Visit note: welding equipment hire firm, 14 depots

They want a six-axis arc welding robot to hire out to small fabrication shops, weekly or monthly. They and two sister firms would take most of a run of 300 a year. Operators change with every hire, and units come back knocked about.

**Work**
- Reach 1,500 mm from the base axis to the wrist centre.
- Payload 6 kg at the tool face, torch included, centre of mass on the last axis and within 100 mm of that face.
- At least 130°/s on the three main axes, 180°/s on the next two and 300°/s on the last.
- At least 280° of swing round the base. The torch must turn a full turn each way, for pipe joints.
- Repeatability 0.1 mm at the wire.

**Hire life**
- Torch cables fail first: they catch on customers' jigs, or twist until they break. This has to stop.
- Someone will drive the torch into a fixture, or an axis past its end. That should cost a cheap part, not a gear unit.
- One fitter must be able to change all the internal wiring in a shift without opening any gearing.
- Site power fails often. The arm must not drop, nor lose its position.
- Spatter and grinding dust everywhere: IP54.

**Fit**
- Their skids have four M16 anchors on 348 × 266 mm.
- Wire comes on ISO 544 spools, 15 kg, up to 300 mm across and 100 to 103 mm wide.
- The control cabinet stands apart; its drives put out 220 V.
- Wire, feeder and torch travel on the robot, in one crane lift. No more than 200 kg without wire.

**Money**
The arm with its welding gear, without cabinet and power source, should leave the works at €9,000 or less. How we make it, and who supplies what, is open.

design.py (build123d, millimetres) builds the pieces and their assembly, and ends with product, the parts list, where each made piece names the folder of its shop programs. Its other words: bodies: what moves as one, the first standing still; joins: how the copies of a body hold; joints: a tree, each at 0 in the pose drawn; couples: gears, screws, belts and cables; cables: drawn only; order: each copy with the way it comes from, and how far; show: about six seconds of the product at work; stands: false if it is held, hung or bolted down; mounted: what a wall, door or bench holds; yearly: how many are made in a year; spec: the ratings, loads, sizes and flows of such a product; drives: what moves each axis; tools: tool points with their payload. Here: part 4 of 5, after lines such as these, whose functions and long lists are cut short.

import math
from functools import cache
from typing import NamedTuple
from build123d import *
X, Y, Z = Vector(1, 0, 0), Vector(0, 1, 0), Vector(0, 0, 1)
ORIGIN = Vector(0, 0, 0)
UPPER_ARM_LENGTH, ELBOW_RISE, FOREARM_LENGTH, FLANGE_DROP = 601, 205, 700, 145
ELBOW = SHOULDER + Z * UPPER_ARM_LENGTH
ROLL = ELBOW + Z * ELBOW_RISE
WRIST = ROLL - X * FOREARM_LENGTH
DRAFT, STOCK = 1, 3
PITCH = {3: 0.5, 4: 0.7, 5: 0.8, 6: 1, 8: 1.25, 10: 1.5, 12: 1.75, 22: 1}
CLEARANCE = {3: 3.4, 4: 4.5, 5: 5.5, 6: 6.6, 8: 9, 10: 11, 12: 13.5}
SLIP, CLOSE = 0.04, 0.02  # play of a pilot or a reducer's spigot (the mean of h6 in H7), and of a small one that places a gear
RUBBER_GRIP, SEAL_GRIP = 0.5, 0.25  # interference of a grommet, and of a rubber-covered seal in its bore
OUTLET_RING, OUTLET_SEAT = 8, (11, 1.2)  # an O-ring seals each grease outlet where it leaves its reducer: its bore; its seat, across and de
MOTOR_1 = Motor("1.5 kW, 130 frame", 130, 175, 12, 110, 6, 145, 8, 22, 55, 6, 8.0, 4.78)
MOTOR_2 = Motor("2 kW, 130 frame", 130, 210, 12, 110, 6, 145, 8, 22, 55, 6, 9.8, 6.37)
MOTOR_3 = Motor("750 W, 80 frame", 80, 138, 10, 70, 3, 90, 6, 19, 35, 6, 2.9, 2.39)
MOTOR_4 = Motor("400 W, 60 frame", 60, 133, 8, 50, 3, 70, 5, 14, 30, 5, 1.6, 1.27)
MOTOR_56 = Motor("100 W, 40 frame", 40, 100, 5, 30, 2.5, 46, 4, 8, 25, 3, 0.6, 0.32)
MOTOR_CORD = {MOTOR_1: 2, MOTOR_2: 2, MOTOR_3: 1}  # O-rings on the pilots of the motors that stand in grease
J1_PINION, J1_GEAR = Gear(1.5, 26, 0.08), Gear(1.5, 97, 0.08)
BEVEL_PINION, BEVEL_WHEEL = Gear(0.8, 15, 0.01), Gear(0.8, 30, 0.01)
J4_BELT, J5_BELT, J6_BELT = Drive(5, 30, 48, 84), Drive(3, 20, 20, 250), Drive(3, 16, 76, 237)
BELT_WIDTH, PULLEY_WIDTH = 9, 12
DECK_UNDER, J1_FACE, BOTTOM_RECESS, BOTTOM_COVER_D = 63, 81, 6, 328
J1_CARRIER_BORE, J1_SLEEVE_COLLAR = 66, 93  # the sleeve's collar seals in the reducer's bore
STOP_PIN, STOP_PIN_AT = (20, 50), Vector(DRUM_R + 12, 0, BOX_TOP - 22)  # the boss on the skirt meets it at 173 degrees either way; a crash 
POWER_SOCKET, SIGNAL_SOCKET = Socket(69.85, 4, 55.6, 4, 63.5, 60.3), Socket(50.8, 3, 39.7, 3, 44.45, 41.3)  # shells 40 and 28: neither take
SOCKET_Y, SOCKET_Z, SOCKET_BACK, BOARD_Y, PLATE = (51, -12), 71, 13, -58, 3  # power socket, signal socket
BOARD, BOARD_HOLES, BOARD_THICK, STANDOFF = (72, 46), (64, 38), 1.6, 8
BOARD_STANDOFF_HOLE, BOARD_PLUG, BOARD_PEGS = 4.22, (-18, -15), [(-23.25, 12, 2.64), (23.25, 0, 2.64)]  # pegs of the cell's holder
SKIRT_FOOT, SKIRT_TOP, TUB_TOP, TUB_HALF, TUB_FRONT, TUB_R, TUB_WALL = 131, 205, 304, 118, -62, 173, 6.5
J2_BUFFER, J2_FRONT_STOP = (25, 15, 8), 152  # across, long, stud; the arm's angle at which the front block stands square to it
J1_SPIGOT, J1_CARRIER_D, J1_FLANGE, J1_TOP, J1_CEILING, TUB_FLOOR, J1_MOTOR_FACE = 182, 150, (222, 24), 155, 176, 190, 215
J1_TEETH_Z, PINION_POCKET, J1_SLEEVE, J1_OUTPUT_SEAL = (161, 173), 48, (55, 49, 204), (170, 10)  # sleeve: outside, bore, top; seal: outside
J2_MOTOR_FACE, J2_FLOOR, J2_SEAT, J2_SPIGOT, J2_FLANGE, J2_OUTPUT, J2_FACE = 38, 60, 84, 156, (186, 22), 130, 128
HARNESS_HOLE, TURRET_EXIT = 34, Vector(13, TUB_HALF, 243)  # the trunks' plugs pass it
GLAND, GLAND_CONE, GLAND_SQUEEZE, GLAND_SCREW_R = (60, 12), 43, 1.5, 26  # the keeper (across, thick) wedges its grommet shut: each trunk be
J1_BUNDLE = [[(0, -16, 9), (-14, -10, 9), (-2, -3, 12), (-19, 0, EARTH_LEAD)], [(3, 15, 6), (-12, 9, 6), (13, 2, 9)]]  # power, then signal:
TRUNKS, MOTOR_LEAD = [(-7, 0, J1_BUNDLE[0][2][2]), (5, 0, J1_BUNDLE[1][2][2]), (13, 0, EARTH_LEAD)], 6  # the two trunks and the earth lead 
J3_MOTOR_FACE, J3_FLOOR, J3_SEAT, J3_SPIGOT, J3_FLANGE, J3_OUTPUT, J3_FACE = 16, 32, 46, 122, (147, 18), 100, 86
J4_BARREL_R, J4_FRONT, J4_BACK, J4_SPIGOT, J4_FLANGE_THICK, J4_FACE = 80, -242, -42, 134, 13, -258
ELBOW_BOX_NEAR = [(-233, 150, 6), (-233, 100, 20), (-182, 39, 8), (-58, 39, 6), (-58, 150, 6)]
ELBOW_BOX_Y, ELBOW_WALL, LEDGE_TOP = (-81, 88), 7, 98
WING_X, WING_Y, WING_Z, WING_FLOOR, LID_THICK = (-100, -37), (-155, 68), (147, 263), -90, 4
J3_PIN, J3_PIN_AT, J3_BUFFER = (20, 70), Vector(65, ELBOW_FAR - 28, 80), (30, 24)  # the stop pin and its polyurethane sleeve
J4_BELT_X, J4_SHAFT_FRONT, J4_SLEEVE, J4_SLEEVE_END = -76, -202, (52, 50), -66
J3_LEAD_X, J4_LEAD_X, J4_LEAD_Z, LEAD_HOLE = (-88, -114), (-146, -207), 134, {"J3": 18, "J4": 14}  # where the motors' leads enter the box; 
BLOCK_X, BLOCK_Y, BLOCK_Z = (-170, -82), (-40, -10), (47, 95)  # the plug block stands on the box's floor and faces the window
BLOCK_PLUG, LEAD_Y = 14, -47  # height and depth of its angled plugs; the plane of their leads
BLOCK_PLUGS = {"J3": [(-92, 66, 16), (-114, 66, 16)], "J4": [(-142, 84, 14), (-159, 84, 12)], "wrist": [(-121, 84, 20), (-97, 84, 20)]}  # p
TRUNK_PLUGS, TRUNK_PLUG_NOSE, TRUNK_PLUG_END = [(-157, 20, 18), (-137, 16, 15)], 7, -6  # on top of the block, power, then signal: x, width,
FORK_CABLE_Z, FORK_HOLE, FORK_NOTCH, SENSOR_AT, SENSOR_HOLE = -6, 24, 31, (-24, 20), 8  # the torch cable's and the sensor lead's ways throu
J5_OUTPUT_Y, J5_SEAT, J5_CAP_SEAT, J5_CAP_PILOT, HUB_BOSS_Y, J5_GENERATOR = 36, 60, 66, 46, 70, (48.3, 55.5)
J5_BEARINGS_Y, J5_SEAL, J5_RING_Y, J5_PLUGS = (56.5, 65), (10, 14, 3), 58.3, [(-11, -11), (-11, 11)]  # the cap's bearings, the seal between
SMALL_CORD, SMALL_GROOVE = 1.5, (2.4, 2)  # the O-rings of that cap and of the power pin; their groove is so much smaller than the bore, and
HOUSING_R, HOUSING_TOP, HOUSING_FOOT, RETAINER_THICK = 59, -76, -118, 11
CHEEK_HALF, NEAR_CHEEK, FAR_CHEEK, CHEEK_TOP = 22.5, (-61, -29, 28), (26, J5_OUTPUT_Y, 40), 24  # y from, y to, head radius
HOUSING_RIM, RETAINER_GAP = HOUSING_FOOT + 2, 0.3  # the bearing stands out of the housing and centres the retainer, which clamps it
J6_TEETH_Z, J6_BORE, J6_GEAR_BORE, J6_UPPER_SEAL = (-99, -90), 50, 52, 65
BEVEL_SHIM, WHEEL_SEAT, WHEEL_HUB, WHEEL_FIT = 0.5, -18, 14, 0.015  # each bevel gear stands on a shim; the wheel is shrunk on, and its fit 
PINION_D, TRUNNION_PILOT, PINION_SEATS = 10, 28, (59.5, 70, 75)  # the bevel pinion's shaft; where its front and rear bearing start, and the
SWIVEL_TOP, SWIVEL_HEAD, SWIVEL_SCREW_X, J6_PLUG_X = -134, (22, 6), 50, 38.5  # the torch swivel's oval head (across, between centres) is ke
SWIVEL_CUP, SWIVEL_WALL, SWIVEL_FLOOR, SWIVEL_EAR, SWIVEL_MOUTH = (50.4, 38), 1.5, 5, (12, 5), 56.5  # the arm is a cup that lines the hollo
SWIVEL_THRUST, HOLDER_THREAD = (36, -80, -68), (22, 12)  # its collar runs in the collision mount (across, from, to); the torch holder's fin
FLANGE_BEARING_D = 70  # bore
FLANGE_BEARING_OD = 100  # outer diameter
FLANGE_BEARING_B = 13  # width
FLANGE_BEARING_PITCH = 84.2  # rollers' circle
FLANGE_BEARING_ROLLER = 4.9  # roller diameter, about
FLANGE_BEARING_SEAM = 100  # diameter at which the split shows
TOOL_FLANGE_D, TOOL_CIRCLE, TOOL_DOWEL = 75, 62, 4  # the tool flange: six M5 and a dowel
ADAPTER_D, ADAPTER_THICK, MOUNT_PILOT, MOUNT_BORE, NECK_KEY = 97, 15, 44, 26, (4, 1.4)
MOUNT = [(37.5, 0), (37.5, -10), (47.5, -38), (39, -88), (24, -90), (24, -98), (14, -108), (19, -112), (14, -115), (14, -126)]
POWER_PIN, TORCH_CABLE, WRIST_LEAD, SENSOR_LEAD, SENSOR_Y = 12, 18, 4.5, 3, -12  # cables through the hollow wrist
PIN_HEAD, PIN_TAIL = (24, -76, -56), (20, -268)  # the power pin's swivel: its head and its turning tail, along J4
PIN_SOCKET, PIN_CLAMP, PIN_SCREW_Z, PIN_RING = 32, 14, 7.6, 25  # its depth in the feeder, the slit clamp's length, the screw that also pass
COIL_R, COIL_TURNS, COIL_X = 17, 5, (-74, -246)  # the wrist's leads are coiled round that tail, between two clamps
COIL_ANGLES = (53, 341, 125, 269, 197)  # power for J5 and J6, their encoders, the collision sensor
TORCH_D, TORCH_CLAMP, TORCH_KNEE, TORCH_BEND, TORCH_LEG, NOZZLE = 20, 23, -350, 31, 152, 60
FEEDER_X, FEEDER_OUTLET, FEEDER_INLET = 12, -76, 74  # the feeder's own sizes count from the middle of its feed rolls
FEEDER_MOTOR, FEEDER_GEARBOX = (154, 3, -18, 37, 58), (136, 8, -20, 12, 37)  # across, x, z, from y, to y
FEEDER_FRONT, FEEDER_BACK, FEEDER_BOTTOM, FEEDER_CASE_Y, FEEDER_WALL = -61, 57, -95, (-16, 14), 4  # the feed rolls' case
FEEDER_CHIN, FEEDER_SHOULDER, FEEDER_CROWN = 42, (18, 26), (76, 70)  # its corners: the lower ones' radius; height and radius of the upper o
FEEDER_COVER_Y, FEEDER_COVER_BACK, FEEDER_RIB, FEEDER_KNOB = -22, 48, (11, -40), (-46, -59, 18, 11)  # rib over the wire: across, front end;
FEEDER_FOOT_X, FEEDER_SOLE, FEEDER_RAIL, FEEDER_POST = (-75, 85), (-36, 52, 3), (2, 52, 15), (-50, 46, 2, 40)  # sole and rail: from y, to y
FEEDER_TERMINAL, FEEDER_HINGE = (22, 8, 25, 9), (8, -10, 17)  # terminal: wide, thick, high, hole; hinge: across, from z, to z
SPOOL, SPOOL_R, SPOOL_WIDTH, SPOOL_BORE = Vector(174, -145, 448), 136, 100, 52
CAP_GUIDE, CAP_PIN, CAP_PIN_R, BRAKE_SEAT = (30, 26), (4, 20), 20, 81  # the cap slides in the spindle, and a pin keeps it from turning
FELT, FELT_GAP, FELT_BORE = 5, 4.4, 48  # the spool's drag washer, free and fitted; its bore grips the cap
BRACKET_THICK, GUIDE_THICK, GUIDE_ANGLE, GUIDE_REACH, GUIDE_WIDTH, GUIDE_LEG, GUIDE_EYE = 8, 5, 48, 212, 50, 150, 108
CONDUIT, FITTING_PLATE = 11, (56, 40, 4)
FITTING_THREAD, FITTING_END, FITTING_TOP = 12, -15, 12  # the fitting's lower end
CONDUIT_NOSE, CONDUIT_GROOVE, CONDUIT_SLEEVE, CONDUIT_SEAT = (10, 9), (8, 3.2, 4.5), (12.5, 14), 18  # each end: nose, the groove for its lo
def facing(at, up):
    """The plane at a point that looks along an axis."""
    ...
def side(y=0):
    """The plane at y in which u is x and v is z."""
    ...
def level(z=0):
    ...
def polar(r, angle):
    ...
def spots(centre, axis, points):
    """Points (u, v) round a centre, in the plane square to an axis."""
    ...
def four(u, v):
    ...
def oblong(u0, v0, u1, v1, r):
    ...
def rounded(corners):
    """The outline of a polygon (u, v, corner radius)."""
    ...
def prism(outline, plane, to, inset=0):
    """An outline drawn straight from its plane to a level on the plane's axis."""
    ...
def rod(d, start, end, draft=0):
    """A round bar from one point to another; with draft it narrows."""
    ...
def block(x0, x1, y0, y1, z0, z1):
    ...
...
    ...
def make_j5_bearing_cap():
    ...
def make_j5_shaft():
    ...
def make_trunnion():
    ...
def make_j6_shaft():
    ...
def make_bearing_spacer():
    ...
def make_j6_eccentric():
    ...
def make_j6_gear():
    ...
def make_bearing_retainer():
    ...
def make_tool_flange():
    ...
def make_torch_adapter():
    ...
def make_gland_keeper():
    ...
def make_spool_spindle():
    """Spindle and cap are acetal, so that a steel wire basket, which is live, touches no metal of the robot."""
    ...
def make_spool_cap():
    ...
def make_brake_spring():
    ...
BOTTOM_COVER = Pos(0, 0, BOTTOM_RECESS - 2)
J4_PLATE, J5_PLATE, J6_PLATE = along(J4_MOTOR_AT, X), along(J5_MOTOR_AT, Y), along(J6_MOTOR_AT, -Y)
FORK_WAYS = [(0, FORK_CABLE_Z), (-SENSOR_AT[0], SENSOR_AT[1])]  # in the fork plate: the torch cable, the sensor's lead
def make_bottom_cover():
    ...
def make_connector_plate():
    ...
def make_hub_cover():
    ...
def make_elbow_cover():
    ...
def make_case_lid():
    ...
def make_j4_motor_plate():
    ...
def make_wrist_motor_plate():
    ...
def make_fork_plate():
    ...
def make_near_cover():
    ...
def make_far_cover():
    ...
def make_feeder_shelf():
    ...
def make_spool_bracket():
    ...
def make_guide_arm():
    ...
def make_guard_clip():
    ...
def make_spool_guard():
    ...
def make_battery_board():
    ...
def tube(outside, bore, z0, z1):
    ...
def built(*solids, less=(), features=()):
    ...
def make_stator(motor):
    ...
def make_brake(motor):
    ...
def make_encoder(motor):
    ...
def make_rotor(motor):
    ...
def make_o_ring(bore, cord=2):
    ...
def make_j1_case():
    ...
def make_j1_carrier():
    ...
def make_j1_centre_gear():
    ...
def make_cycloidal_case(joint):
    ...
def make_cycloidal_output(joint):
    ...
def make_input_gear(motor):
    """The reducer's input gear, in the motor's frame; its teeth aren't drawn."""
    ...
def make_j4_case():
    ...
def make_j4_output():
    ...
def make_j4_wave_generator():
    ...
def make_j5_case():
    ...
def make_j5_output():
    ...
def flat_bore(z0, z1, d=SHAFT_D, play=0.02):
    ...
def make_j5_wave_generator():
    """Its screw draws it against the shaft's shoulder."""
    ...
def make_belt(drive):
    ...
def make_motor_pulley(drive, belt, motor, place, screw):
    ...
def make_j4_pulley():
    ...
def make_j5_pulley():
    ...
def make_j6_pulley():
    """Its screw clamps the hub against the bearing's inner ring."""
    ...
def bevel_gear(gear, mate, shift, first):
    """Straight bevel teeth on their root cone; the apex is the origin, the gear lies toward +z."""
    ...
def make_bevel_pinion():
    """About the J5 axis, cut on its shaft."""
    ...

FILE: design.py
def make_bevel_wheel():
    """It goes on warm, and its screw draws it down on the shim. The tight fit carries the torque without play; the flat is a safeguard."""
    teeth = [s.rotate(Axis.X, 180) for s in bevel_gear(BEVEL_WHEEL, BEVEL_PINION, -0.25, 180 + 180 / BEVEL_WHEEL.teeth)]
    bore = [flat_bore(WHEEL_SEAT, J6_SEATS[1][1] + BEVEL_SHIM, play=-WHEEL_FIT), rod(SHAFT_D - WHEEL_FIT, Z * WHEEL_SEAT, Z * (WHEEL_SEAT + 3.5))]
    return built(*teeth, rod(21, Z * -6, Z * -10), rod(WHEEL_HUB, Z * -10, Z * (WHEEL_SEAT + BEVEL_SHIM)), less=[rod(13, ORIGIN, Z * -6), *bore],
                 features=[SCREWS["Bevel wheel screw"].clear(J6_SHAFT_AT)])


@cache
def make_outer_ring(bore, outside, width):
    return built(turned(lathe_profile([(outside, 0, width)], [(bore + 0.33 * (outside - bore) + 0.1, 0, width)], 0.3)))


@cache
def make_inner_ring(bore, outside, width):
    return built(turned(lathe_profile([(bore + 0.32 * (outside - bore), 0, width)], [(bore, 0, width)], 0.15)))


def make_flange_bearing_outer_ring():
    p, h, c = FLANGE_BEARING_PITCH / 2, FLANGE_BEARING_ROLLER * 0.707, FLANGE_BEARING_B / 2
    with BuildPart() as ring:
        with BuildSketch(Plane.XZ):
            with BuildLine():  # the V is the rollers' track
                Polyline((p + 0.25, 0), (FLANGE_BEARING_OD / 2, 0), (FLANGE_BEARING_OD / 2, FLANGE_BEARING_B), (p + 0.25, FLANGE_BEARING_B), (p + 0.25, c + h), (p + 0.25 + h, c), (p + 0.25, c - h), close=True)
            make_face()
        revolve(axis=Axis.Z)
        chamfer(ring.edges().filter_by(GeomType.CIRCLE).group_by(SortBy.RADIUS)[-1], FLANGE_BEARING_B * 0.05)
        with BuildSketch(Plane.XZ):  # the seam, if this is the split ring
            with Locations((FLANGE_BEARING_SEAM / 2, c)):
                Rectangle(0.8, FLANGE_BEARING_B * 0.04)
        revolve(axis=Axis.Z, mode=Mode.SUBTRACT)
    return ring.part


def make_flange_bearing_inner_ring():
    p, h, c = FLANGE_BEARING_PITCH / 2, FLANGE_BEARING_ROLLER * 0.707, FLANGE_BEARING_B / 2
    with BuildPart() as ring:
        with BuildSketch(Plane.XZ):
            with BuildLine():
                Polyline((FLANGE_BEARING_D / 2, 0), (p - 0.25, 0), (p - 0.25, c - h), (p, c - h), (p + h, c), (p, c + h), (p - 0.25, c + h), (p - 0.25, FLANGE_BEARING_B), (FLANGE_BEARING_D / 2, FLANGE_BEARING_B), close=True)
            make_face()
        revolve(axis=Axis.Z)
        chamfer(ring.edges().filter_by(GeomType.CIRCLE).group_by(SortBy.RADIUS)[0], FLANGE_BEARING_B * 0.05)
        with BuildSketch(Plane.XZ):  # the seam, if this is the split ring
            with Locations((FLANGE_BEARING_SEAM / 2, c)):
                Rectangle(0.8, FLANGE_BEARING_B * 0.04)
        revolve(axis=Axis.Z, mode=Mode.SUBTRACT)
    return ring.part


def make_lip_seal(shaft, outside, width=8):
    r, out, k = shaft / 2 - SEAL_GRIP, (outside + SEAL_GRIP) / 2, min(width / 8, 1)
    return built(turned([(r + k, 0), (out, 0), (out, width), (out - 1.5 * k, width), (out - 1.5 * k, 2 * k), (r + 3 * k, 2 * k), (r + 3 * k, width - k), (r + k, width - k), (r, width - 2.5 * k), (r + k, 2 * k)]))


def make_bore_cap():
    return built(rod(26 + SEAL_GRIP, ORIGIN, Z * -6), less=[rod(22, Z * -2, Z * -6)])


def make_dowel(d, length):
    return built(turned(lathe_profile([(d, 0, length)], chamfer=d / 10)))


def make_ring_spacer(shaft, length):
    return built(tube(shaft + 2, shaft + 0.05, 0, length))


def make_shim(shaft):
    return built(tube(shaft + 3, shaft + 0.1, 0, BEVEL_SHIM))


@cache
def make_grommet(hole, *ways):
    """A slit grommet that closes round its cables: (u, v, diameter)."""
    return built(turned(lathe_profile([(hole + RUBBER_GRIP, -6, 0), (1.1 * hole + 4, 0, 3)], chamfer=0.6)), less=[rod(d, (u, v, -6), (u, v, 3)) for u, v, d in ways])


@cache
def make_gland_grommet():
    """A slit cone, shut in between wall and keeper, which squeezes it onto the trunks and the earth lead."""
    nose, top = (HARNESS_HOLE + RUBBER_GRIP) / 2, GLAND[1] - 2
    cone = turned([(0, -5), (nose - 0.6, -5), (nose, -4.4), (nose, 0), ((GLAND_CONE + GLAND_SQUEEZE) / 2, 0), (nose, top), (nose, GLAND[1]), (0, GLAND[1])])
    return built(cone, less=[rod(d - RUBBER_GRIP / 2, (u, v, -5), (u, v, GLAND[1])) for u, v, d in TRUNKS])


def make_lipped_grommet(hole, way):
    """A slit grommet with a lip on each side of the 2 mm fork plate."""
    return built(turned(lathe_profile([(hole + 3, -2, 0), (hole + RUBBER_GRIP, 0, 2), (hole + 5, 2, 4)], [(way, -2, 4)], 0.6)))


def make_cable_clamp(bore, *ways):
    """A slit rubber insert that grips the cables at one end of a sleeve, so that they twist along it."""
    return built(turned(lathe_profile([(bore + RUBBER_GRIP, 0, 14)], chamfer=1)), less=[rod(d, (u, v, 0), (u, v, 14)) for u, v, d in ways])


def make_lead_collar():
    """A slit rubber ring on the power pin's head; it grips the wrist's leads at the elbow end of their coil."""
    return built(turned(lathe_profile([(2 * COIL_R + 11, 0, 10)], [(PIN_HEAD[0] - RUBBER_GRIP, 0, 10)])), less=[rod(d, (u, v, 0), (u, v, 10)) for u, v, d in COIL_WAYS])


def make_grease_elbow():
    return built(rod(8, Z * -7, ORIGIN), rod(12, ORIGIN, Z * 16), rod(10, Z * 10, (17, 0, 10)), less=[rod(4, Z * -7, Z * 12), rod(3.8, Z * 10, (17, 0, 10))])


def make_grease_union():
    return built(turned(lathe_profile([(9.6, -16, 0), (8, 0, PLATE + 8)], [(4, -16, PLATE + 8)])))


def make_grease_cap():
    with BuildPart() as cap:
        with BuildSketch():
            RegularPolygon(6, 6, major_radius=False)
        extrude(amount=12)
        add(rod(8, ORIGIN, Z * 10), mode=Mode.SUBTRACT)
    return cap.part


def make_earth_lug():
    return built(rod(9.5, ORIGIN, Z), block(0, 12, -2.5, 2.5, 0, 1), rod(5, (10, 0, 2.8), (20, 0, 2.8)), less=[rod(5.3, ORIGIN, Z)])


@cache
def make_j2_buffer():
    d, long, stud = J2_BUFFER
    return built(turned(lathe_profile([(stud, -10, 0), (d, 0, long)], chamfer=1)))


def make_j3_buffer():
    return built(turned(lathe_profile([(J3_BUFFER[0], 0, J3_BUFFER[1])], [(J3_PIN[0] - RUBBER_GRIP, 0, J3_BUFFER[1])], 1)))


def make_socket(socket):
    half, mouth, front = socket.flange / 2, socket.thread - 5.5, socket.thick + 19
    holes = [rod(CLEARANCE[socket.screw], p, p + Z * socket.thick) for p in spots(ORIGIN, Z, four(socket.pitch / 2, socket.pitch / 2))]
    return built(prism(oblong(-half, -half, half, half, 4), level(), socket.thick), rod(socket.body, ORIGIN, Z * -SOCKET_BACK), rod(socket.thread, ORIGIN, Z * front),
                 less=[*holes, tube(mouth, mouth - 5, 8, front), block(-1.5, 1.5, mouth / 2 - 0.5, mouth / 2 + 1.5, 8, front)])


@cache
def make_standoff():
    return built(turned(lathe_profile([(BOARD_STANDOFF_HOLE, 0, STANDOFF)], [(3, 0, STANDOFF)], 0.1)))


def trunk_plug_nose(which, play=0):
    """The keyed nose of a trunk's plug with its latch, or, with play, the socket for it."""
    (x, wide, _), (front, back), foot = TRUNK_PLUGS[which], BLOCK_Y, BLOCK_Z[1] - TRUNK_PLUG_NOSE
    left, right, front, back = x - wide / 2 + 2 - play, x + wide / 2 - 2 + play, front + 2 - play, back - 2 + play
    nose = prism(rounded([(left, front, 1), (right, front, 1), (right, back, 5), (left, back, 1)]), level(foot - play), BLOCK_Z[1])
    barb = Face(Wire.make_polygon([(x - 3 - play, y, z) for y, z in ((front + 0.2, foot + 0.5), (front - 0.5, foot + 3), (front + 0.2, foot + 3))]))
    return nose + Solid.extrude(barb, X * (6 + 2 * play))


def make_plug_block():
    """About the J3 axis. The trunks' plugs latch into its top; six keyed sockets face the window, each with its lead's angled plug in it."""
    plugs = [prism(oblong(x - wide / 2, z - BLOCK_PLUG / 2, x + wide / 2, z + BLOCK_PLUG / 2, 1.5), side(BLOCK_Y[0]), BLOCK_Y[0] - BLOCK_PLUG) for pair in BLOCK_PLUGS.values() for x, z, wide in pair]
    return built(prism(oblong(BLOCK_X[0], BLOCK_Z[0], BLOCK_X[1], BLOCK_Z[1], 8), side(BLOCK_Y[0]), BLOCK_Y[1]), *plugs, less=[trunk_plug_nose(which, 0.1) for which in (0, 1)],
                 features=[SCREWS["Plug block screw"].tapped(AT_ELBOW)])


def make_trunk_plug(which):
    """About the J3 axis. Led by its cable, it passes the J1 sleeve and every harness hole, so that the harness goes in and comes out made up."""
    x, wide, high = TRUNK_PLUGS[which]
    return built(prism(oblong(x - wide / 2, BLOCK_Z[1], x + wide / 2, BLOCK_Z[1] + high, 2), side(BLOCK_Y[0]), TRUNK_PLUG_END), trunk_plug_nose(which))


def make_collision_mount():
    """Six screws in deep counterbores draw it against the adapter. Its pilot centres it, and the flange's dowel clocks it in a radial slot."""
    screws, pilot = SCREWS["Mount screw"], (MOUNT_PILOT - SLIP) / 2
    foot, nut = MOUNT[-1][1], MOUNT[-1][1] + HOLDER_THREAD[1] + 1
    bore = steps((HOLDER_THREAD[0], foot, nut), (TORCH_CABLE + 0.4, nut, SWIVEL_THRUST[1]), SWIVEL_THRUST, (MOUNT_BORE, SWIVEL_THRUST[2], 13))
    body = turned([*MOUNT[::-1], (pilot, 0), (pilot, 12.5), (pilot - 0.5, 13), *bore[::-1]])
    heads = [rod(5, (*polar(r - 4, angle), z), (*polar(r + 1, angle), z)) for r, angle, z in ((37.5, -85, -6), (24, -125, -94))]  # screws of its own case
    slot = prism([(*polar(TOOL_CIRCLE / 2 + hand * DOWEL_SLOT[0], DOWEL_ANGLE), (TOOL_DOWEL + CLOSE) / 2) for hand in (1, -1)], level(), -DOWEL_SLOT[1])
    return built(body, *heads, less=[prism(oblong(-14, -82, 14, -52, 2), side(-50), -38.5), slot], features=[screws.recess(COLLISION_MOUNT, 82), screws.clear(COLLISION_MOUNT)])


def make_torch_swivel():
    """The collision mount's insulated core, about the wrist centre. It stands still with the wrist, so that J6 twists no cable."""
    (across_head, oval), (collar, low, high), mount = SWIVEL_HEAD, SWIVEL_THRUST, -FLANGE_DROP - ADAPTER_THICK
    low, high, neck = mount + low + 0.05, mount + high - 0.05, SWIVEL_TOP - SWIVEL_FLOOR - 2
    core = turned(lathe_profile([(TORCH_CABLE + 0.3, NECK_TOP + 0.1, low), (collar - 0.1, low, high), (MOUNT_BORE - 0.1, high, -FLANGE_DROP - 1.9), (32, -FLANGE_DROP - 1.9, neck)]))
    head = prism([(0, hand * oval / 2, across_head / 2) for hand in (1, -1)], level(neck), SWIVEL_TOP)
    return built(core, head, less=[rod(6, Z * NECK_TOP, Z * SWIVEL_TOP)])


PIN_MOUTH = FEEDER_X + FEEDER_OUTLET - ROLL.X  # the feeder's outlet, along J4


def make_power_pin():
    """Along J4, from the feeder's outlet to the swivel's head. Its copper core is sheathed up to the nose, which has a groove for the clamp's screw and one for the gas's O-ring."""
    (d, front, back), end, screw = PIN_HEAD, PIN_MOUTH + PIN_SOCKET, PIN_MOUTH + PIN_CLAMP / 2
    nose = POWER_PIN - CLOSE
    rows = [(d, front, back), (POWER_PIN, back, PIN_MOUTH - 1), (nose, PIN_MOUTH - 1, screw - 2.1), (2 * PIN_SCREW_Z - CLEARANCE[5], screw - 2.1, screw + 2.1), (nose, screw + 2.1, end)]
    return built(turned(with_groove(lathe_profile(rows, [(16.1, front, back - 3), (5, back - 3, end)], 0.6), POWER_PIN, PIN_MOUTH + PIN_RING)))


def make_power_pin_tail():
    """The swivel's turning part, with the torch cable's stiff end; it goes round with the forearm."""
    (d, end), (_, front, back) = PIN_TAIL, PIN_HEAD
    return built(turned(lathe_profile([(d, end, front - 0.1), (16, front - 0.1, back - 3.1)], [(5, end, back - 3.1)])))


def make_torch_holder():
    screw, (wide, high) = SCREWS["Torch clamp screw"], NECK_KEY
    bore = [rod(TORCH_D + 0.03, Z * -3, Z * -30), rod(TORCH_CABLE + 0.4, Z * HOLDER_THREAD[1], Z * -3), block(-TORCH_D / 2 - high - 0.2, 0, -wide / 2 - 0.01, wide / 2 + 0.01, -30, -3)]
    return built(rod(28, ORIGIN, Z * -TORCH_CLAMP), rod(HOLDER_THREAD[0], ORIGIN, Z * HOLDER_THREAD[1]), block(0, 25, -7, 7, -TORCH_CLAMP, -1), less=[*bore, block(0, 26, -0.75, 0.75, -30, -1)],
                 features=[screw.clear(TORCH_HOLDER), screw.tapped(TORCH_HOLDER, 6.25)])


NECK_TOP = TORCH_HOLDER.position.Z - WRIST.Z - 3
NOZZLE_AT = Location(Plane(TORCH_TIP - TORCH_WAY * NOZZLE, x_dir=Y, z_dir=TORCH_WAY))


def make_torch_neck():
    end = NOZZLE_AT.position - WRIST
    with BuildPart() as torch:
        with BuildLine() as path:
            FilletPolyline(Z * NECK_TOP, Z * TORCH_KNEE, end, radius=50)
        with BuildSketch(level(NECK_TOP)) as section:
            Circle(TORCH_D / 2)
            Circle(3, mode=Mode.SUBTRACT)
        sweep(section.sketch, path.line)
        add(block(-TORCH_D / 2 - NECK_KEY[1], -8, -NECK_KEY[0] / 2, NECK_KEY[0] / 2, NECK_TOP - 14, NECK_TOP - 2))  # the key that clocks it
        add(turned([(3, 0), (8, 0), (8, 15), (5.5, 15), (5.5, 30), (3, 30)], Plane(end, z_dir=TORCH_WAY)))  # tip holder and gas diffuser
        add(rod(3, end + TORCH_WAY * 18.5 - Y * 8, end + TORCH_WAY * 18.5 + Y * 8), mode=Mode.SUBTRACT)
    return torch.part


def make_nozzle():
    return built(tube(TORCH_D, 16, 0, NOZZLE))


def make_contact_tip():
    return built(turned([(0.6, 22), (3, 22), (3, 30), (4, 30), (4, 50), (2, NOZZLE - 2), (0.6, NOZZLE - 2)]))

def feeder_case():
    """The outline of the feed rolls' case: straight sides under an arched top, and round lower corners."""
    return rounded([(FEEDER_FRONT, FEEDER_BOTTOM, FEEDER_CHIN), (FEEDER_BACK, FEEDER_BOTTOM, FEEDER_CHIN), (FEEDER_BACK, *FEEDER_SHOULDER),
                    ((FEEDER_FRONT + FEEDER_BACK) / 2, *FEEDER_CROWN), (FEEDER_FRONT, *FEEDER_SHOULDER)])


def make_wire_feeder():
    """A flat armature motor and its gearbox stand on a post. The case of the feed rolls hangs in front of them, clear of the foot."""
    floor, (near, far) = SHELF_TOP - ROLL.Z, FEEDER_CASE_Y
    clamp, clamp_end = SCREWS["Pin clamp screw"], FEEDER_OUTLET + PIN_CLAMP
    with BuildPart() as feeder:
        for y0, y1, thick in (FEEDER_SOLE, FEEDER_RAIL):
            add(prism(oblong(FEEDER_FOOT_X[0], y0, FEEDER_FOOT_X[1], y1, 3), level(floor), floor + thick))
        add(block(*FEEDER_POST, floor, FEEDER_BOTTOM + FEEDER_CHIN))
        motor, gearbox = (rod(d, (x, y0, z), (x, y1, z)) for d, x, z, y0, y1 in (FEEDER_MOTOR, FEEDER_GEARBOX))
        add([motor.fillet(4, motor.edges().filter_by(GeomType.CIRCLE)), gearbox, prism(feeder_case(), side(near), far)])
        cover = prism(feeder_case(), side(FEEDER_COVER_Y), near)
        add(cover.fillet(3, edges_at(cover, Y, FEEDER_COVER_Y)) & block(FEEDER_FRONT - 1, FEEDER_COVER_BACK, FEEDER_COVER_Y - 1, 0, floor, -floor))
        d, tip = FEEDER_RIB
        rib = rod(d, (tip, FEEDER_COVER_Y + 1, 0), (FEEDER_COVER_BACK + 3, FEEDER_COVER_Y + 1, 0))
        add(rib.fillet(d / 3, edges_at(rib, X, tip)))
        x, z, d, high = FEEDER_KNOB
        knob = rod(d, (x, near, z), (x, FEEDER_COVER_Y - high, z))
        add(knob.fillet(d / 3, edges_at(knob, Y, FEEDER_COVER_Y - high)))
        d, low, high = FEEDER_HINGE
        add(rod(d, (FEEDER_BACK - d / 2 - 1, near - 3, low), (FEEDER_BACK - d / 2 - 1, near - 3, high)))
        (wide, thick, high, hole), x, y = FEEDER_TERMINAL, FEEDER_FOOT_X[1], FEEDER_SOLE[0]  # for the welding current
        terminal, eye = block(x - wide, x, y, y + thick, floor, floor + high), Vector(x - wide / 2, y, floor + high - wide / 2)
        add(terminal.fillet(6, edges_at(terminal, Z, floor + high).filter_by(Axis.Y)))
        add([prism(feeder_case(), side(near), far - FEEDER_WALL, FEEDER_WALL), rod(hole, eye, eye + Y * thick)], mode=Mode.SUBTRACT)
        add(rod(CONDUIT_SEAT, X * (FEEDER_BACK - FEEDER_WALL), X * FEEDER_INLET))
        add([rod(CONDUIT_SEAT, X * FEEDER_OUTLET, X * (FEEDER_OUTLET + PIN_SOCKET + 8)), prism(oblong(FEEDER_OUTLET, -3, clamp_end, 14, 3), side(-10), 10)])  # the power pin's socket and its clamp
        add([rod(3, X * FEEDER_OUTLET, X * FEEDER_INLET), rod(POWER_PIN, X * FEEDER_OUTLET, X * (FEEDER_OUTLET + PIN_SOCKET + 0.5)), rod(CONDUIT_NOSE[0], X * FEEDER_INLET, X * (FEEDER_INLET - CONDUIT_NOSE[1] - 0.5)),
             block(FEEDER_OUTLET, clamp_end, -0.75, 0.75, 0, 15), block(clamp_end, clamp_end + 1, -11, 11, 0, 15)], mode=Mode.SUBTRACT)
        add([turned([(0, -6), (15, -6), (15, 6), (5, 6), (5, far - 2), (0, far - 2)], facing(Z * z, Y)) for z in (-15.6, 15.6)])  # feed rolls
        machine([SCREWS["Feeder screw"].tapped(FEEDER), clamp.clear(FEEDER, end=10), clamp.tapped(FEEDER), SCREWS["Inlet lock screw"].tapped(FEEDER)])
    return feeder.part


def make_conduit_fitting():
    """All plastic: the wire is live back to the spool, and must touch no metal of the robot."""
    (long, wide, thick), seat = FITTING_PLATE, FITTING_TOP - CONDUIT_NOSE[1] - 0.5
    body = lathe_profile([(FITTING_THREAD, FITTING_END, 0), (CONDUIT_SEAT, 0, FITTING_TOP)], [(7, FITTING_END, -2), (4, -2, seat), (CONDUIT_NOSE[0], seat, FITTING_TOP)])
    plate = prism(oblong(-long / 2, -wide / 2, long / 2, wide / 2, 3), level(), thick) - rod(CONDUIT_SEAT - 4, ORIGIN, Z * thick)
    return built(turned(body), plate, features=[SCREWS["Fitting lock screw"].tapped(CONDUIT_FITTING)])


@cache
def make_conduit_end():
    """It is crimped on the conduit."""
    (d, long), (floor, wide, depth), (sleeve, crimp) = CONDUIT_NOSE, CONDUIT_GROOVE, CONDUIT_SLEEVE
    rows = [(d - SLIP, -long, -depth - wide / 2), (floor, -depth - wide / 2, -depth + wide / 2), (d - SLIP, -depth + wide / 2, 0), (sleeve, 0, crimp)]
    return built(turned(lathe_profile(rows, [(3, -long, crimp)], 0.4)))


def make_wire_eye():
    """The fitting's ceramic trumpet takes the wire up to 42 degrees off its axis."""
    with BuildPart() as eye:
        with BuildSketch(Plane.XZ):
            with BuildLine():
                Polyline((5, FITTING_END - 3), (5, FITTING_END), (3.5, FITTING_END), (3.5, -2), (1.5, -2), (1.5, FITTING_END + 5))
                TangentArc((1.5, FITTING_END + 5), (4.6, FITTING_END - 3), tangent=(0, -1))
                Line((4.6, FITTING_END - 3), (5, FITTING_END - 3))
            make_face()
        revolve(axis=Axis.Z)
    return eye.part


def make_conduit_nut():
    with BuildPart() as nut:
        with BuildSketch():
            RegularPolygon(9, 6, major_radius=False)
            Circle(FITTING_THREAD / 2, mode=Mode.SUBTRACT)
        extrude(amount=6)
    return nut.part


def make_spool():
    with BuildPart() as spool:
        add([tube(2 * SPOOL_R, 138, z, z + 5) for z in (0, SPOOL_WIDTH - 5)])
        add([tube(146, 138, 0, SPOOL_WIDTH), tube(64, SPOOL_BORE, 0, SPOOL_WIDTH)])
        add([block(30, 70, -1.5, 1.5, 4, SPOOL_WIDTH - 4).rotate(Axis.Z, 60 * k + 15) for k in range(6)])
        add([block(83, SPOOL_R - 4, -1.5, 1.5, z, z + 2).rotate(Axis.Z, 18 * k + 3) for k in range(20) for z in (0, SPOOL_WIDTH - 2)], mode=Mode.SUBTRACT)
        add([tube(164, 160, z, z + 1) for z in (0, SPOOL_WIDTH - 1)], mode=Mode.SUBTRACT)
    return spool.part


def make_drag_washer():
    return built(tube(66, FELT_BORE, SPOOL_WIDTH + (FELT_GAP - FELT) / 2, SPOOL_WIDTH + (FELT_GAP + FELT) / 2))


def make_brake_washer():
    return built(tube(16, 8.4, 0, 1.6))


# ---------------------------------------------------------------- the robot

BEARING_688, BEARING_698, BEARING_6800, BEARING_6900, BEARING_6810, BEARING_6814 = (8, 16, 5), (8, 19, 6), (10, 19, 5), (10, 22, 6), (50, 65, 7), (70, 90, 10)
BEARINGS = {  # name: size, places
    "Centre gear bearing": (BEARING_6814, [Pos(0, 0, J1_CEILING)]),
    "J4 shaft bearing": (BEARING_6814, [J4_UNIT * Pos(0, 0, WING_FLOOR - 10)]),
    "J5 shaft bearing": (BEARING_688, [J5_UNIT * Pos(0, 0, z) for z in J5_BEARINGS_Y]),
    "Trunnion bearing": (BEARING_6810, [J6_INPUT * Pos(0, 0, HUB_BOSS_Y - 7)]),
    "Bevel pinion bearing": (BEARING_6900, [J6_INPUT * Pos(0, 0, PINION_SEATS[0])]),  # 260 N at rated torque, 30000 hours; 480 N at peak, against 1270 static
    "J6 pulley bearing": (BEARING_6800, [J6_INPUT * Pos(0, 0, PINION_SEATS[1])]),
    "J6 shaft bearing": (BEARING_698, [J6_SHAFT * Pos(0, 0, z) for z in (J6_SEATS[0][0], WHEEL_SEAT - 6)]),
}
LEAD_GROMMETS = {"J3": [along(ELBOW + Vector(x, LEAD_Y, ELBOW_BOX_NEAR[3][1] - LEAD_Y * math.tan(math.radians(DRAFT))), -Z) for x in J3_LEAD_X],
                 "J4": [along(ELBOW + Vector(x, ELBOW_BOX_Y[0], J4_LEAD_Z), -Y) for x in J4_LEAD_X]}
COIL_WAYS = [(*polar(COIL_R, angle), d) for angle, d in zip(COIL_ANGLES, [WRIST_LEAD] * 4 + [SENSOR_LEAD])]
RING_SPACERS = {"J5 ring spacer": (SHAFT_D, J5_LAND[1] - J5_LAND[0]), "Pinion ring spacer": (PINION_D, PINION_SEATS[1] - PINION_SEATS[0] - 6), "J6 ring spacer": (SHAFT_D, 54)}  # shaft, length
SPIGOT_RINGS = {"J1": J1_SPIGOT, "J2": J2_SPIGOT, "J3": J3_SPIGOT, "J4": J4_SPIGOT, "Sleeve": J1_CARRIER_BORE}


def screws(name):
    return SCREWS[name].copies()


def rings(name, make):
    size, places = BEARINGS[name]
    return [place * make(*size) for place in places]


if __name__ == "__main__":
    assembly = Compound(children=[
        Location() * make_base(),  # Base-1
        BOTTOM_COVER * make_bottom_cover(),  # Bottom cover-1
        CONNECTOR_PLATE * make_connector_plate(),  # Connector plate-1
        SOCKETS[0] * make_socket(POWER_SOCKET),  # Power socket-1
        SOCKETS[1] * make_socket(SIGNAL_SOCKET),  # Socket-1
        *[place * make_standoff() for place in STANDOFFS],  # Standoff
        BATTERY_BOARD * make_battery_board(),  # Battery board-1
        *[place * make_earth_lug() for place in EARTH_LUGS],  # Earth lug
        Pos(STOP_PIN_AT) * make_dowel(*STOP_PIN),  # Stop pin-1
        GREASE_ELBOW * make_grease_elbow(),  # Grease elbow-1
        *[place * Pos(0, 0, -OUTLET_SEAT[1] / 2) * make_o_ring(OUTLET_RING, SMALL_CORD) for place in OUTLETS],  # Outlet O-ring
        GREASE_UNION * make_grease_union(),  # Grease union-1
        GREASE_UNION * Pos(0, 0, PLATE) * make_grease_cap(),  # Grease cap-1
        Location() * make_j1_sleeve(),  # J1 sleeve-1
        Pos(0, 0, J1_SLEEVE_RING) * make_o_ring(J1_CARRIER_BORE - GROOVE),  # Sleeve O-ring-1
        Pos(0, 0, DECK_UNDER + 3) * make_cable_clamp(J1_SLEEVE[1], *J1_BUNDLE[0], *J1_BUNDLE[1]),  # J1 cable clamp-1
        J1_REDUCER * make_j1_carrier(),  # J1 reducer carrier-1
        J1_REDUCER * make_j1_case(),  # J1 reducer case-1
        Rot(0, 0, 180 / J1_GEAR.teeth) * make_j1_centre_gear(),  # J1 centre gear-1
        Pos(0, 0, (SKIRT_FOOT + J1_TOP) / 2) * make_o_ring(J1_SPIGOT - GROOVE),  # J1 O-ring-1
        along(Z * (J1_CEILING + 19), -Z) * make_lip_seal(J1_SLEEVE[0], 72),  # J1 seal-1
        Pos(0, 0, J1_FACE + 7) * make_lip_seal(J1_CARRIER_D, *J1_OUTPUT_SEAL),  # J1 output seal-1
        Location() * make_turret(),  # Turret-1
        J1_MOTOR * make_j1_pinion(),  # J1 pinion-1
        PINION_WASHER * make_pinion_washer(),  # Pinion washer-1
        J1_MOTOR * Pos(0, 0, MOTOR_CORD[MOTOR_1] / 2) * make_o_ring(MOTOR_1.pilot, MOTOR_CORD[MOTOR_1]),  # J1 motor O-ring-1
        J2_MOTOR * Pos(0, 0, MOTOR_CORD[MOTOR_2] / 2) * make_o_ring(MOTOR_2.pilot, MOTOR_CORD[MOTOR_2]),  # J2 motor O-ring-1
        J3_MOTOR * Pos(0, 0, MOTOR_CORD[MOTOR_3] / 2) * make_o_ring(MOTOR_3.pilot, MOTOR_CORD[MOTOR_3]),  # J3 motor O-ring-1
        Location() * make_motor_hood(),  # Motor hood-1
        Location() * make_hood_seal(),  # Hood seal-1
        AT_SHOULDER * make_shoulder_cover(),  # Shoulder cover-1
        J2_REDUCER * make_cycloidal_case("J2"),  # J2 reducer case-1
        J2_REDUCER * make_cycloidal_output("J2"),  # J2 reducer output-1
        J2_MOTOR * make_input_gear(MOTOR_2),  # J2 input gear-1
        J2_REDUCER * Pos(0, 0, (J2_FLOOR + 2 + J2_SEAT) / 2) * make_o_ring(J2_SPIGOT - GROOVE),  # J2 O-ring-1
        AT_SHOULDER * make_upper_arm(),  # Upper arm-1
        *[place * make_hub_cover() for place in HUB_COVERS],  # Hub cover
        *[place * make_j2_buffer() for place in J2_BUFFERS],  # J2 buffer
        *[place * make_gland_grommet() for place in GROMMETS],  # Grommet
        *[place * make_gland_keeper() for place in GLANDS],  # Gland keeper
        *[place * make_grommet(LEAD_HOLE["J3"], (0, 0, MOTOR_LEAD)) for place in LEAD_GROMMETS["J3"]],  # J3 lead grommet
        *[place * make_grommet(LEAD_HOLE["J4"], (0, 0, MOTOR_LEAD)) for place in LEAD_GROMMETS["J4"]],  # Lead grommet
        CASE_LID * Pos(0, ELBOW_RISE, LID_THICK) * make_grommet(HARNESS_HOLE, (0, 0, POWER_PIN - RUBBER_GRIP)),  # Lid grommet-1
        J4_UNIT * Pos(0, 0, J4_FACE - 4) * make_cable_clamp(J4_SLEEVE[1], (0, 0, PIN_TAIL[0] - RUBBER_GRIP), *COIL_WAYS),  # J4 cable clamp-1
        J4_UNIT * Pos(0, 0, COIL_X[0] + 1) * make_lead_collar(),  # Lead collar-1
        J4_UNIT * make_power_pin(),  # Power pin-1
        J4_UNIT * make_power_pin_tail(),  # Power pin tail-1
        J4_UNIT * Pos(0, 0, PIN_MOUTH + PIN_RING) * make_o_ring(POWER_PIN - SMALL_GROOVE[0], SMALL_CORD),  # Power pin O-ring-1
        FORK_PLATE * make_fork_plate(),  # Fork plate-1
        FORK_PLATE * Pos(*FORK_WAYS[0]) * make_lipped_grommet(FORK_HOLE, TORCH_CABLE),  # Fork grommet-1
        FORK_PLATE * Pos(*FORK_WAYS[1]) * make_lipped_grommet(SENSOR_HOLE, SENSOR_LEAD),  # Sensor grommet-1
        J3_REDUCER * make_cycloidal_case("J3"),  # J3 reducer case-1
        J3_REDUCER * make_cycloidal_output("J3"),  # J3 reducer output-1
        J3_MOTOR * make_input_gear(MOTOR_3),  # J3 input gear-1
        J3_REDUCER * Pos(0, 0, (J3_FLOOR + 1 + J3_SEAT) / 2) * make_o_ring(J3_SPIGOT - GROOVE),  # J3 O-ring-1
        AT_ELBOW * make_elbow_housing(),  # Elbow housing-1
        ELBOW_SIDE * make_elbow_cover(),  # Elbow cover-1
        AT_ELBOW * make_plug_block(),  # Plug block-1
        AT_ELBOW * make_trunk_plug(0),  # Power trunk plug-1
        AT_ELBOW * make_trunk_plug(1),  # Signal trunk plug-1
        along(ELBOW + J3_PIN_AT, Y) * make_dowel(*J3_PIN),  # J3 stop pin-1
        along(ELBOW + J3_PIN_AT + Y * (J3_PIN[1] - J3_BUFFER[1]), Y) * make_j3_buffer(),  # J3 buffer-1
        CASE_LID * make_case_lid(),  # Case lid-1
        J4_UNIT * make_j4_case(),  # J4 reducer case-1
        J4_UNIT * make_j4_output(),  # J4 reducer output-1
        J4_UNIT * make_j4_wave_generator(),  # J4 wave generator-1
        J4_UNIT * Pos(0, 0, (J4_FRONT + J4_SHAFT_FRONT - 6) / 2) * make_o_ring(J4_SPIGOT - GROOVE),  # J4 O-ring-1
        J4_UNIT * make_j4_shaft(),  # J4 shaft-1
        J4_UNIT * make_j4_sleeve(),  # J4 sleeve-1
        J4_UNIT * make_j4_pulley(),  # J4 pulley-1
        J4_PLATE * make_j4_motor_plate(),  # J4 motor plate-1
        J4_MOTOR * make_motor_pulley(J4_BELT, J4_DRIVE, MOTOR_4, J4_MOTOR, "J4 end screw"),  # J4 motor pulley-1
        J4_DRIVE * make_belt(J4_BELT),  # J4 belt-1
        AT_WRIST * make_forearm(),  # Forearm-1
        NEAR_COVER * make_near_cover(),  # Near cover-1
        FAR_COVER * make_far_cover(),  # Far cover-1
        *[place * make_wrist_motor_plate() for place in (J5_PLATE, J6_PLATE)],  # Wrist motor plate
        J5_MOTOR * make_motor_pulley(J5_BELT, J5_DRIVE, MOTOR_56, J5_MOTOR, "J5 end screw"),  # J5 motor pulley-1
        J5_DRIVE * make_belt(J5_BELT),  # J5 belt-1
        J5_UNIT * make_j5_pulley(),  # J5 pulley-1
        J5_UNIT * make_j5_shaft(),  # J5 shaft-1
        J5_UNIT * Pos(0, 0, J5_LAND[0]) * make_ring_spacer(*RING_SPACERS["J5 ring spacer"]),  # J5 ring spacer-1
        along(WRIST + Y * (sum(J5_LAND) + J5_SEAL[2]) / 2, -Y) * make_lip_seal(*J5_SEAL),  # J5 seal-1
        J5_UNIT * Pos(0, 0, J5_RING_Y) * make_o_ring(J5_CAP_PILOT - SMALL_GROOVE[0], SMALL_CORD),  # J5 cap O-ring-1
        J5_UNIT * make_j5_bearing_cap(),  # J5 bearing cap-1
        J5_UNIT * make_j5_case(),  # J5 reducer case-1
        J5_UNIT * make_j5_output(),  # J5 reducer output-1
        J5_UNIT * make_j5_wave_generator(),  # J5 wave generator-1
        AT_WRIST * make_wrist_body(),  # Wrist body-1
        J6_MOTOR * make_motor_pulley(J6_BELT, J6_DRIVE, MOTOR_56, J6_MOTOR, "J6 end screw"),  # J6 motor pulley-1
        J6_DRIVE * make_belt(J6_BELT),  # J6 belt-1
        J6_INPUT * make_j6_pulley(),  # J6 pulley-1
        J6_INPUT * make_trunnion(),  # Trunnion-1
        J6_INPUT * Pos(0, 0, -NEAR_CHEEK[0] - 0.5) * make_o_ring(TRUNNION_PILOT, 1),  # Trunnion O-ring-1
        J6_INPUT * make_bevel_pinion(),  # Bevel pinion-1
        J6_INPUT * Pos(0, 0, PINION_SEATS[0] + 6) * make_ring_spacer(*RING_SPACERS["Pinion ring spacer"]),  # Pinion ring spacer-1
        J6_SHAFT_AT * make_bevel_wheel(),  # Bevel wheel-1
        J6_SHAFT_AT * make_j6_shaft(),  # J6 shaft-1
        J6_SHAFT * make_bearing_spacer(),  # Bearing spacer-1
        J6_SHAFT * Pos(0, 0, -78) * make_ring_spacer(*RING_SPACERS["J6 ring spacer"]),  # J6 ring spacer-1
        ECCENTRIC * make_j6_eccentric(),  # J6 eccentric-1
        J6_SHAFT * Pos(0, 0, WHEEL_SEAT) * make_shim(SHAFT_D),  # J6 shim-1
        J6_INPUT * Pos(0, 0, PINION_SEATS[0] - BEVEL_SHIM) * make_shim(PINION_D),  # Pinion shim-1
        J6_SHAFT * Pos(0, 0, CHEEK_TOP) * make_bore_cap(),  # Bore cap-1
        J6_GEAR_AT * make_j6_gear(),  # J6 gear-1
        along(WRIST - Z * 80, -Z) * make_lip_seal(J6_SEAL_D, J6_UPPER_SEAL),  # J6 upper seal-1
        AT_WRIST * Pos(0, 0, HOUSING_FOOT - 8.5) * make_lip_seal(TOOL_FLANGE_D, 90),  # J6 lower seal-1
        Pos(WRIST + Z * HOUSING_FOOT) * make_flange_bearing_outer_ring(),  # Flange bearing outer ring-1
        Pos(WRIST + Z * HOUSING_FOOT) * make_flange_bearing_inner_ring(),  # Flange bearing inner ring-1
        AT_WRIST * make_bearing_retainer(),  # Bearing retainer-1
        Pos(WRIST + Z * (HOUSING_RIM - RETAINER_GAP + 0.5)) * make_o_ring(FLANGE_BEARING_OD, 1),  # Retainer O-ring-1
        AT_WRIST * make_tool_flange(),  # Tool flange-1
        Pos(FLANGE + DOWEL_AT + Z * (6 - DOWEL_LENGTH)) * make_dowel(TOOL_DOWEL, DOWEL_LENGTH),  # Flange dowel-1
        ADAPTER * make_torch_adapter(),  # Torch adapter-1
        COLLISION_MOUNT * make_collision_mount(),  # Collision mount-1
        AT_WRIST * make_torch_swivel(),  # Torch swivel-1
        AT_WRIST * make_swivel_arm(),  # Swivel arm-1
        TORCH_HOLDER * make_torch_holder(),  # Torch holder-1
        AT_WRIST * make_torch_neck(),  # Torch neck-1
        NOZZLE_AT * make_nozzle(),  # Gas nozzle-1
        NOZZLE_AT * make_contact_tip(),  # Contact tip-1
        SHELF * make_feeder_shelf(),  # Feeder shelf-1
        FEEDER * make_wire_feeder(),  # Wire feeder-1
        BRACKET * make_spool_bracket(),  # Spool bracket-1
        GUIDE * make_guide_arm(),  # Guide arm-1
        CONDUIT_FITTING * make_conduit_fitting(),  # Conduit fitting-1
        CONDUIT_FITTING * make_wire_eye(),  # Wire eye-1
        CONDUIT_FITTING * Pos(0, 0, -GUIDE_THICK - 6) * make_conduit_nut(),  # Conduit nut-1
        *[place * make_conduit_end() for place in CONDUIT_ENDS],  # Conduit end
        *[place * make_guard_clip() for place in CLIPS],  # Guard clip
        GUARD * make_spool_guard(),  # Spool guard-1

        SPINDLE * make_spool_spindle(),  # Spool spindle-1
        SPINDLE * make_spool(),  # Spool-1
        SPINDLE * make_drag_washer(),  # Drag washer-1
        SPINDLE * make_spool_cap(),  # Spool cap-1
        SPINDLE * Pos(CAP_PIN_R, 0, CAP_STEP + 7.5 - CAP_PIN[1]) * make_dowel(*CAP_PIN),  # Spool cap pin-1
        SPINDLE * Pos(0, 0, BRAKE_SEAT) * make_brake_spring(),  # Brake spring-1
        BRAKE_WASHER * make_brake_washer(),  # Brake washer-1
        J1_MOTOR * make_stator(MOTOR_1),  # J1 stator-1
        J1_MOTOR * make_rotor(MOTOR_1),  # J1 rotor-1
        J1_MOTOR * make_brake(MOTOR_1),  # J1 brake-1
        J1_MOTOR * make_encoder(MOTOR_1),  # J1 encoder-1
        J2_MOTOR * make_stator(MOTOR_2),  # J2 stator-1
        J2_MOTOR * make_rotor(MOTOR_2),  # J2 rotor-1
        J2_MOTOR * make_brake(MOTOR_2),  # J2 brake-1
        J2_MOTOR * make_encoder(MOTOR_2),  # J2 encoder-1
        J3_MOTOR * make_stator(MOTOR_3),  # J3 stator-1
        J3_MOTOR * make_rotor(MOTOR_3),  # J3 rotor-1
        J3_MOTOR * make_brake(MOTOR_3),  # J3 brake-1
        J3_MOTOR * make_encoder(MOTOR_3),  # J3 encoder-1
        J4_MOTOR * make_stator(MOTOR_4),  # J4 stator-1
        J4_MOTOR * make_rotor(MOTOR_4),  # J4 rotor-1
        J4_MOTOR * make_brake(MOTOR_4),  # J4 brake-1
        J4_MOTOR * make_encoder(MOTOR_4),  # J4 encoder-1
        J5_MOTOR * make_stator(MOTOR_56),  # J5 stator-1
        J5_MOTOR * make_rotor(MOTOR_56),  # J5 rotor-1
        J5_MOTOR * make_brake(MOTOR_56),  # J5 brake-1
        J5_MOTOR * make_encoder(MOTOR_56),  # J5 encoder-1
        J6_MOTOR * make_stator(MOTOR_56),  # J6 stator-1
        J6_MOTOR * make_rotor(MOTOR_56),  # J6 rotor-1
        J6_MOTOR * make_brake(MOTOR_56),  # J6 brake-1
        J6_MOTOR * make_encoder(MOTOR_56),  # J6 encoder-1
        *rings("Centre gear bearing", make_outer_ring),  # Centre gear bearing outer ring
        *rings("Centre gear bearing", make_inner_ring),  # Centre gear bearing inner ring
        *rings("J4 shaft bearing", make_outer_ring),  # J4 shaft bearing outer ring
        *rings("J4 shaft bearing", make_inner_ring),  # J4 shaft bearing inner ring
        *rings("J5 shaft bearing", make_outer_ring),  # J5 shaft bearing outer ring
        *rings("J5 shaft bearing", make_inner_ring),  # J5 shaft bearing inner ring
        *rings("Trunnion bearing", make_outer_ring),  # Trunnion bearing outer ring
        *rings("Trunnion bearing", make_inner_ring),  # Trunnion bearing inner ring
        *rings("Bevel pinion bearing", make_outer_ring),  # Bevel pinion bearing outer ring
        *rings("Bevel pinion bearing", make_inner_ring),  # Bevel pinion bearing inner ring
        *rings("J6 pulley bearing", make_outer_ring),  # J6 pulley bearing outer ring
        *rings("J6 pulley bearing", make_inner_ring),  # J6 pulley bearing inner ring
        *rings("J6 shaft bearing", make_outer_ring),  # J6 shaft bearing outer ring
        *rings("J6 shaft bearing", make_inner_ring),  # J6 shaft bearing inner ring
        *screws("J1 case screw"),  # J1 case screw
        *screws("J1 carrier screw"),  # J1 carrier screw
        *screws("J1 sleeve screw"),  # J1 sleeve screw
        *screws("J1 motor screw"),  # J1 motor screw
        *screws("J1 pinion screw"),  # J1 pinion screw
        *screws("J1 grease plug"),  # J1 grease plug
        *screws("Deck plug"),  # Deck plug
        *screws("Stop pin screw"),  # Stop pin screw
        *screws("Base earth screw"),  # Base earth screw
        *screws("Bottom cover screw"),  # Bottom cover screw
        *screws("Connector plate screw"),  # Connector plate screw
        *screws("Power socket screw"),  # Power socket screw
        *screws("Socket screw"),  # Socket screw
        *screws("Board screw"),  # Board screw
        *screws("Hood screw"),  # Hood screw
        *screws("J2 case screw"),  # J2 case screw
        *screws("J2 output screw"),  # J2 output screw
        *screws("J2 motor screw"),  # J2 motor screw
        *screws("J2 input screw"),  # J2 input screw
        *screws("J2 grease plug"),  # J2 grease plug
        *screws("J2 drain plug"),  # J2 drain plug
        *screws("J3 drain plug"),  # J3 drain plug
        *screws("Arm earth screw"),  # Arm earth screw
        *screws("Shoulder cover screw"),  # Shoulder cover screw
        *screws("Lower hub screw"),  # Lower hub screw
        *screws("Upper hub screw"),  # Upper hub screw
        *screws("Turret gland screw"),  # Turret gland screw
        *screws("Lower gland screw"),  # Lower gland screw
        *screws("Upper gland screw"),  # Upper gland screw
        *screws("Elbow gland screw"),  # Elbow gland screw
        *screws("J3 case screw"),  # J3 case screw
        *screws("J3 output screw"),  # J3 output screw
        *screws("J3 motor screw"),  # J3 motor screw
        *screws("J3 input screw"),  # J3 input screw
        *screws("J3 grease plug"),  # J3 grease plug
        *screws("J3 pin screw"),  # J3 pin screw
        *screws("Elbow cover screw"),  # Elbow cover screw
        *screws("Plug block screw"),  # Plug block screw
        *screws("Elbow earth screw"),  # Elbow earth screw
        *screws("J4 flange screw"),  # J4 flange screw
        *screws("J4 output screw"),  # J4 output screw
        *screws("J4 shaft screw"),  # J4 shaft screw
        *screws("J4 pulley screw"),  # J4 pulley screw
        *screws("J4 plate screw"),  # J4 plate screw
        *screws("J4 motor screw"),  # J4 motor screw
        *screws("J4 end screw"),  # J4 end screw
        *screws("Case plug"),  # Case plug
        *screws("Lid screw"),  # Lid screw
        *screws("Fork plate screw"),  # Fork plate screw
        *screws("Near prong plug"),  # Near prong plug
        *screws("Far prong plug"),  # Far prong plug
        *screws("J5 output screw"),  # J5 output screw
        *screws("J5 cap screw"),  # J5 cap screw
        *screws("J5 grease plug"),  # J5 grease plug
        *screws("J5 motor screw"),  # J5 motor screw
        *screws("J6 motor screw"),  # J6 motor screw
        *screws("J5 plate screw"),  # J5 plate screw
        *screws("J6 plate screw"),  # J6 plate screw
        *screws("J5 end screw"),  # J5 end screw
        *screws("J6 end screw"),  # J6 end screw
        *screws("J5 pulley screw"),  # J5 pulley screw
        *screws("J5 generator screw"),  # J5 generator screw
        *screws("J6 pulley screw"),  # J6 pulley screw
        *screws("Trunnion screw"),  # Trunnion screw
        *screws("Bevel wheel screw"),  # Bevel wheel screw
        *screws("Eccentric lock screw"),  # Eccentric lock screw
        *screws("Retainer screw"),  # Retainer screw
        *screws("J6 grease plug"),  # J6 grease plug
        *screws("Flange screw"),  # Flange screw
        *screws("Adapter screw"),  # Adapter screw
        *screws("Mount screw"),  # Mount screw
        *screws("Swivel arm screw"),  # Swivel arm screw
        *screws("Torch clamp screw"),  # Torch clamp screw
        *screws("Near cover screw"),  # Near cover screw
        *screws("Far cover screw"),  # Far cover screw
        *screws("Shelf screw"),  # Shelf screw
        *screws("Feeder screw"),  # Feeder screw
        *screws("Pin clamp screw"),  # Pin clamp screw
        *screws("Fitting lock screw"),  # Fitting lock screw
        *screws("Inlet lock screw"),  # Inlet lock screw
        *screws("Bracket screw"),  # Bracket screw
        *screws("Spindle screw"),  # Spindle screw
        *screws("Spool cap screw"),  # Spool cap screw
        *screws("Upper clip screw"),  # Upper clip screw
        *screws("Upper guard screw"),  # Upper guard screw
        *screws("Lower clip screw"),  # Lower clip screw
        *screws("Lower guard screw"),  # Lower guard screw
    ])


# ---------------------------------------------------------------- the product

GREEN, BLACK = "#5ccb21 paint", "#202022 paint"
COPIES = {"Conduit end": 2, "Earth lug": 3, "Outlet O-ring": 3, "Standoff": 4, "Hub cover": 2, "J2 buffer": 2, "Grommet": 4, "Gland keeper": 4, "J3 lead grommet": 2, "Lead grommet": 2, "Wrist motor plate": 2, "Guard clip": 2,
          **{name: len(s.points) for name, s in SCREWS.items()},
          **{f"{name} {which} ring": len(places) for name, (_, places) in BEARINGS.items() for which in ("outer", "inner")}}
MOTORS = {"J1": MOTOR_1, "J2": MOTOR_2, "J3": MOTOR_3, "J4": MOTOR_4, "J5": MOTOR_56, "J6": MOTOR_56}


def every(*names):
    """All copies of these pieces; a name with a number stands for that copy."""
    return [copy for name in names for copy in ([name] if name[-1].isdigit() else [f"{name}-{k + 1}" for k in range(COPIES.get(name, 1))])]


def made(name, material, finish):
    return {name: {"folder": name.lower().replace(" ", "_"), "material": material, "finish": finish}}


def bought(name, what, material, finish, grams, threads=(), **more):
    return {name: {"bought": what, "material": material, "finish": finish, "grams": round(grams, 1), **({"threads": list(threads)} if threads else {}), **more}}


def thread(male, size, start, end):
    return [{"male": male, "d": size, "pitch": PITCH[size], "from": [0, 0, start], "to": [0, 0, end]}]


def motor_pieces(joint):
    m = MOTORS[joint]
    what, grams = f"{joint} AC servo motor {m.name}, 220 V, 3000 rpm, {m.torque} N m, with shaft seal, PTC thermal protector, 24 V spring brake and 17-bit absolute encoder", 1000 * m.kg
    return (bought(f"{joint} stator", what, "steel", BLACK, 0.56 * grams) | bought(f"{joint} brake", what, "steel", BLACK, 0.16 * grams) | bought(f"{joint} encoder", what, "aluminium", BLACK, 0.05 * grams)
            | bought(f"{joint} rotor", what, "steel", "steel", 0.23 * grams, thread(False, m.end_screw, m.shaft_length, m.shaft_length - 2.5 * m.end_screw - 2)))


def bearing_pieces(name):
    bore, outside, width = size = BEARINGS[name][0]
    what = {BEARING_688: "ball bearing 688-2RS, 8 x 16 x 5, sealed", BEARING_698: "BEARING 698", BEARING_6800: "ball bearing 6800-2RS, 10 x 19 x 5, sealed", BEARING_6900: "ball bearing 6900-2RS, 10 x 22 x 6, sealed"}.get(
        size, f"thin section ball bearing {bore} x {outside} x {width}, radial{'' if name == 'Centre gear bearing' else ', sealed (2RS)'}")  # the centre gear's runs in the reducer's grease
    grams = 0.0046 * (outside ** 2 - bore ** 2) * width
    return bought(f"{name} outer ring", what, "bearing steel", "ground steel", 0.6 * grams) | bought(f"{name} inner ring", what, "bearing steel", "ground steel", 0.4 * grams)


def belt_pieces(joint, drive, grams):
    return (bought(f"{joint} belt", f"timing belt round-tooth {drive.pitch} mm, {BELT_WIDTH} wide, endless, {drive.pitch * drive.teeth} long, {drive.teeth} teeth", "rubber", "black rubber", 15, flexible=True)
            | bought(f"{joint} motor pulley", f"timing pulley HTD {drive.pitch}M, {drive.small} teeth, {BELT_WIDTH} mm belt, bore {MOTORS[joint].shaft}", "aluminium 6061", "aluminium", grams[0])
            | bought(f"{joint} pulley", f"timing pulley HTD {drive.pitch}M, {drive.large} teeth, {BELT_WIDTH} mm belt, one flange, finish bored for {joint}", "aluminium 6061", "aluminium", grams[1]))


def o_ring_piece(name, bore, cord):
    return bought(f"{name} O-ring", f"O-ring {bore} x {cord}, NBR", "rubber NBR", "black rubber", 0.003 * bore * cord ** 2)


def threads_of(name, place=Location()):
    return SCREWS[name].threads(place)


RV_50C = "cycloidal reducer 50C, hollow, 32.54 to 1, 490 N m, with main bearings and centre gear"
RV_60N = "cycloidal reducer 60N, 121 to 1, 600 N m, with main bearings, output seal and input gear"
RV_20E = "cycloidal reducer 20E, 121 to 1, 167 N m, with main bearings, output seal and input gear"
WAVE_32 = "strain wave reducer, large-bore hollow unit 32, 50 to 1, 76 N m, bore 55, sealed, with crossed roller bearing"
WAVE_20 = "strain wave reducer, flat unit 20, 80 to 1, 24 N m, sealed, with crossed roller bearing"
CROSSED_ROLLERS = "crossed roller bearing 70 x 100 x 13, split outer ring, 27.7 kN"
BEVELS = "straight bevel gear, module 0.8, hardened, lapped as a pair"
SENSOR = "torch collision sensor 24 V with insulated clamp holder and endless swivel for wire, gas, 350 A and its switch"
TORCH, FEED = "air-cooled MIG torch neck 350 A, 31 degrees, keyed", "wire feeder 24 V 80 W, two rolls, with power pin clamp, gas valve and insulated foot"
ROTARY_PIN, WIRE_INLET = "sheathed torch power pin with endless swivel for wire, gas and 350 A", f"insulating wire conduit end fitting M{FITTING_THREAD} with ceramic eye"
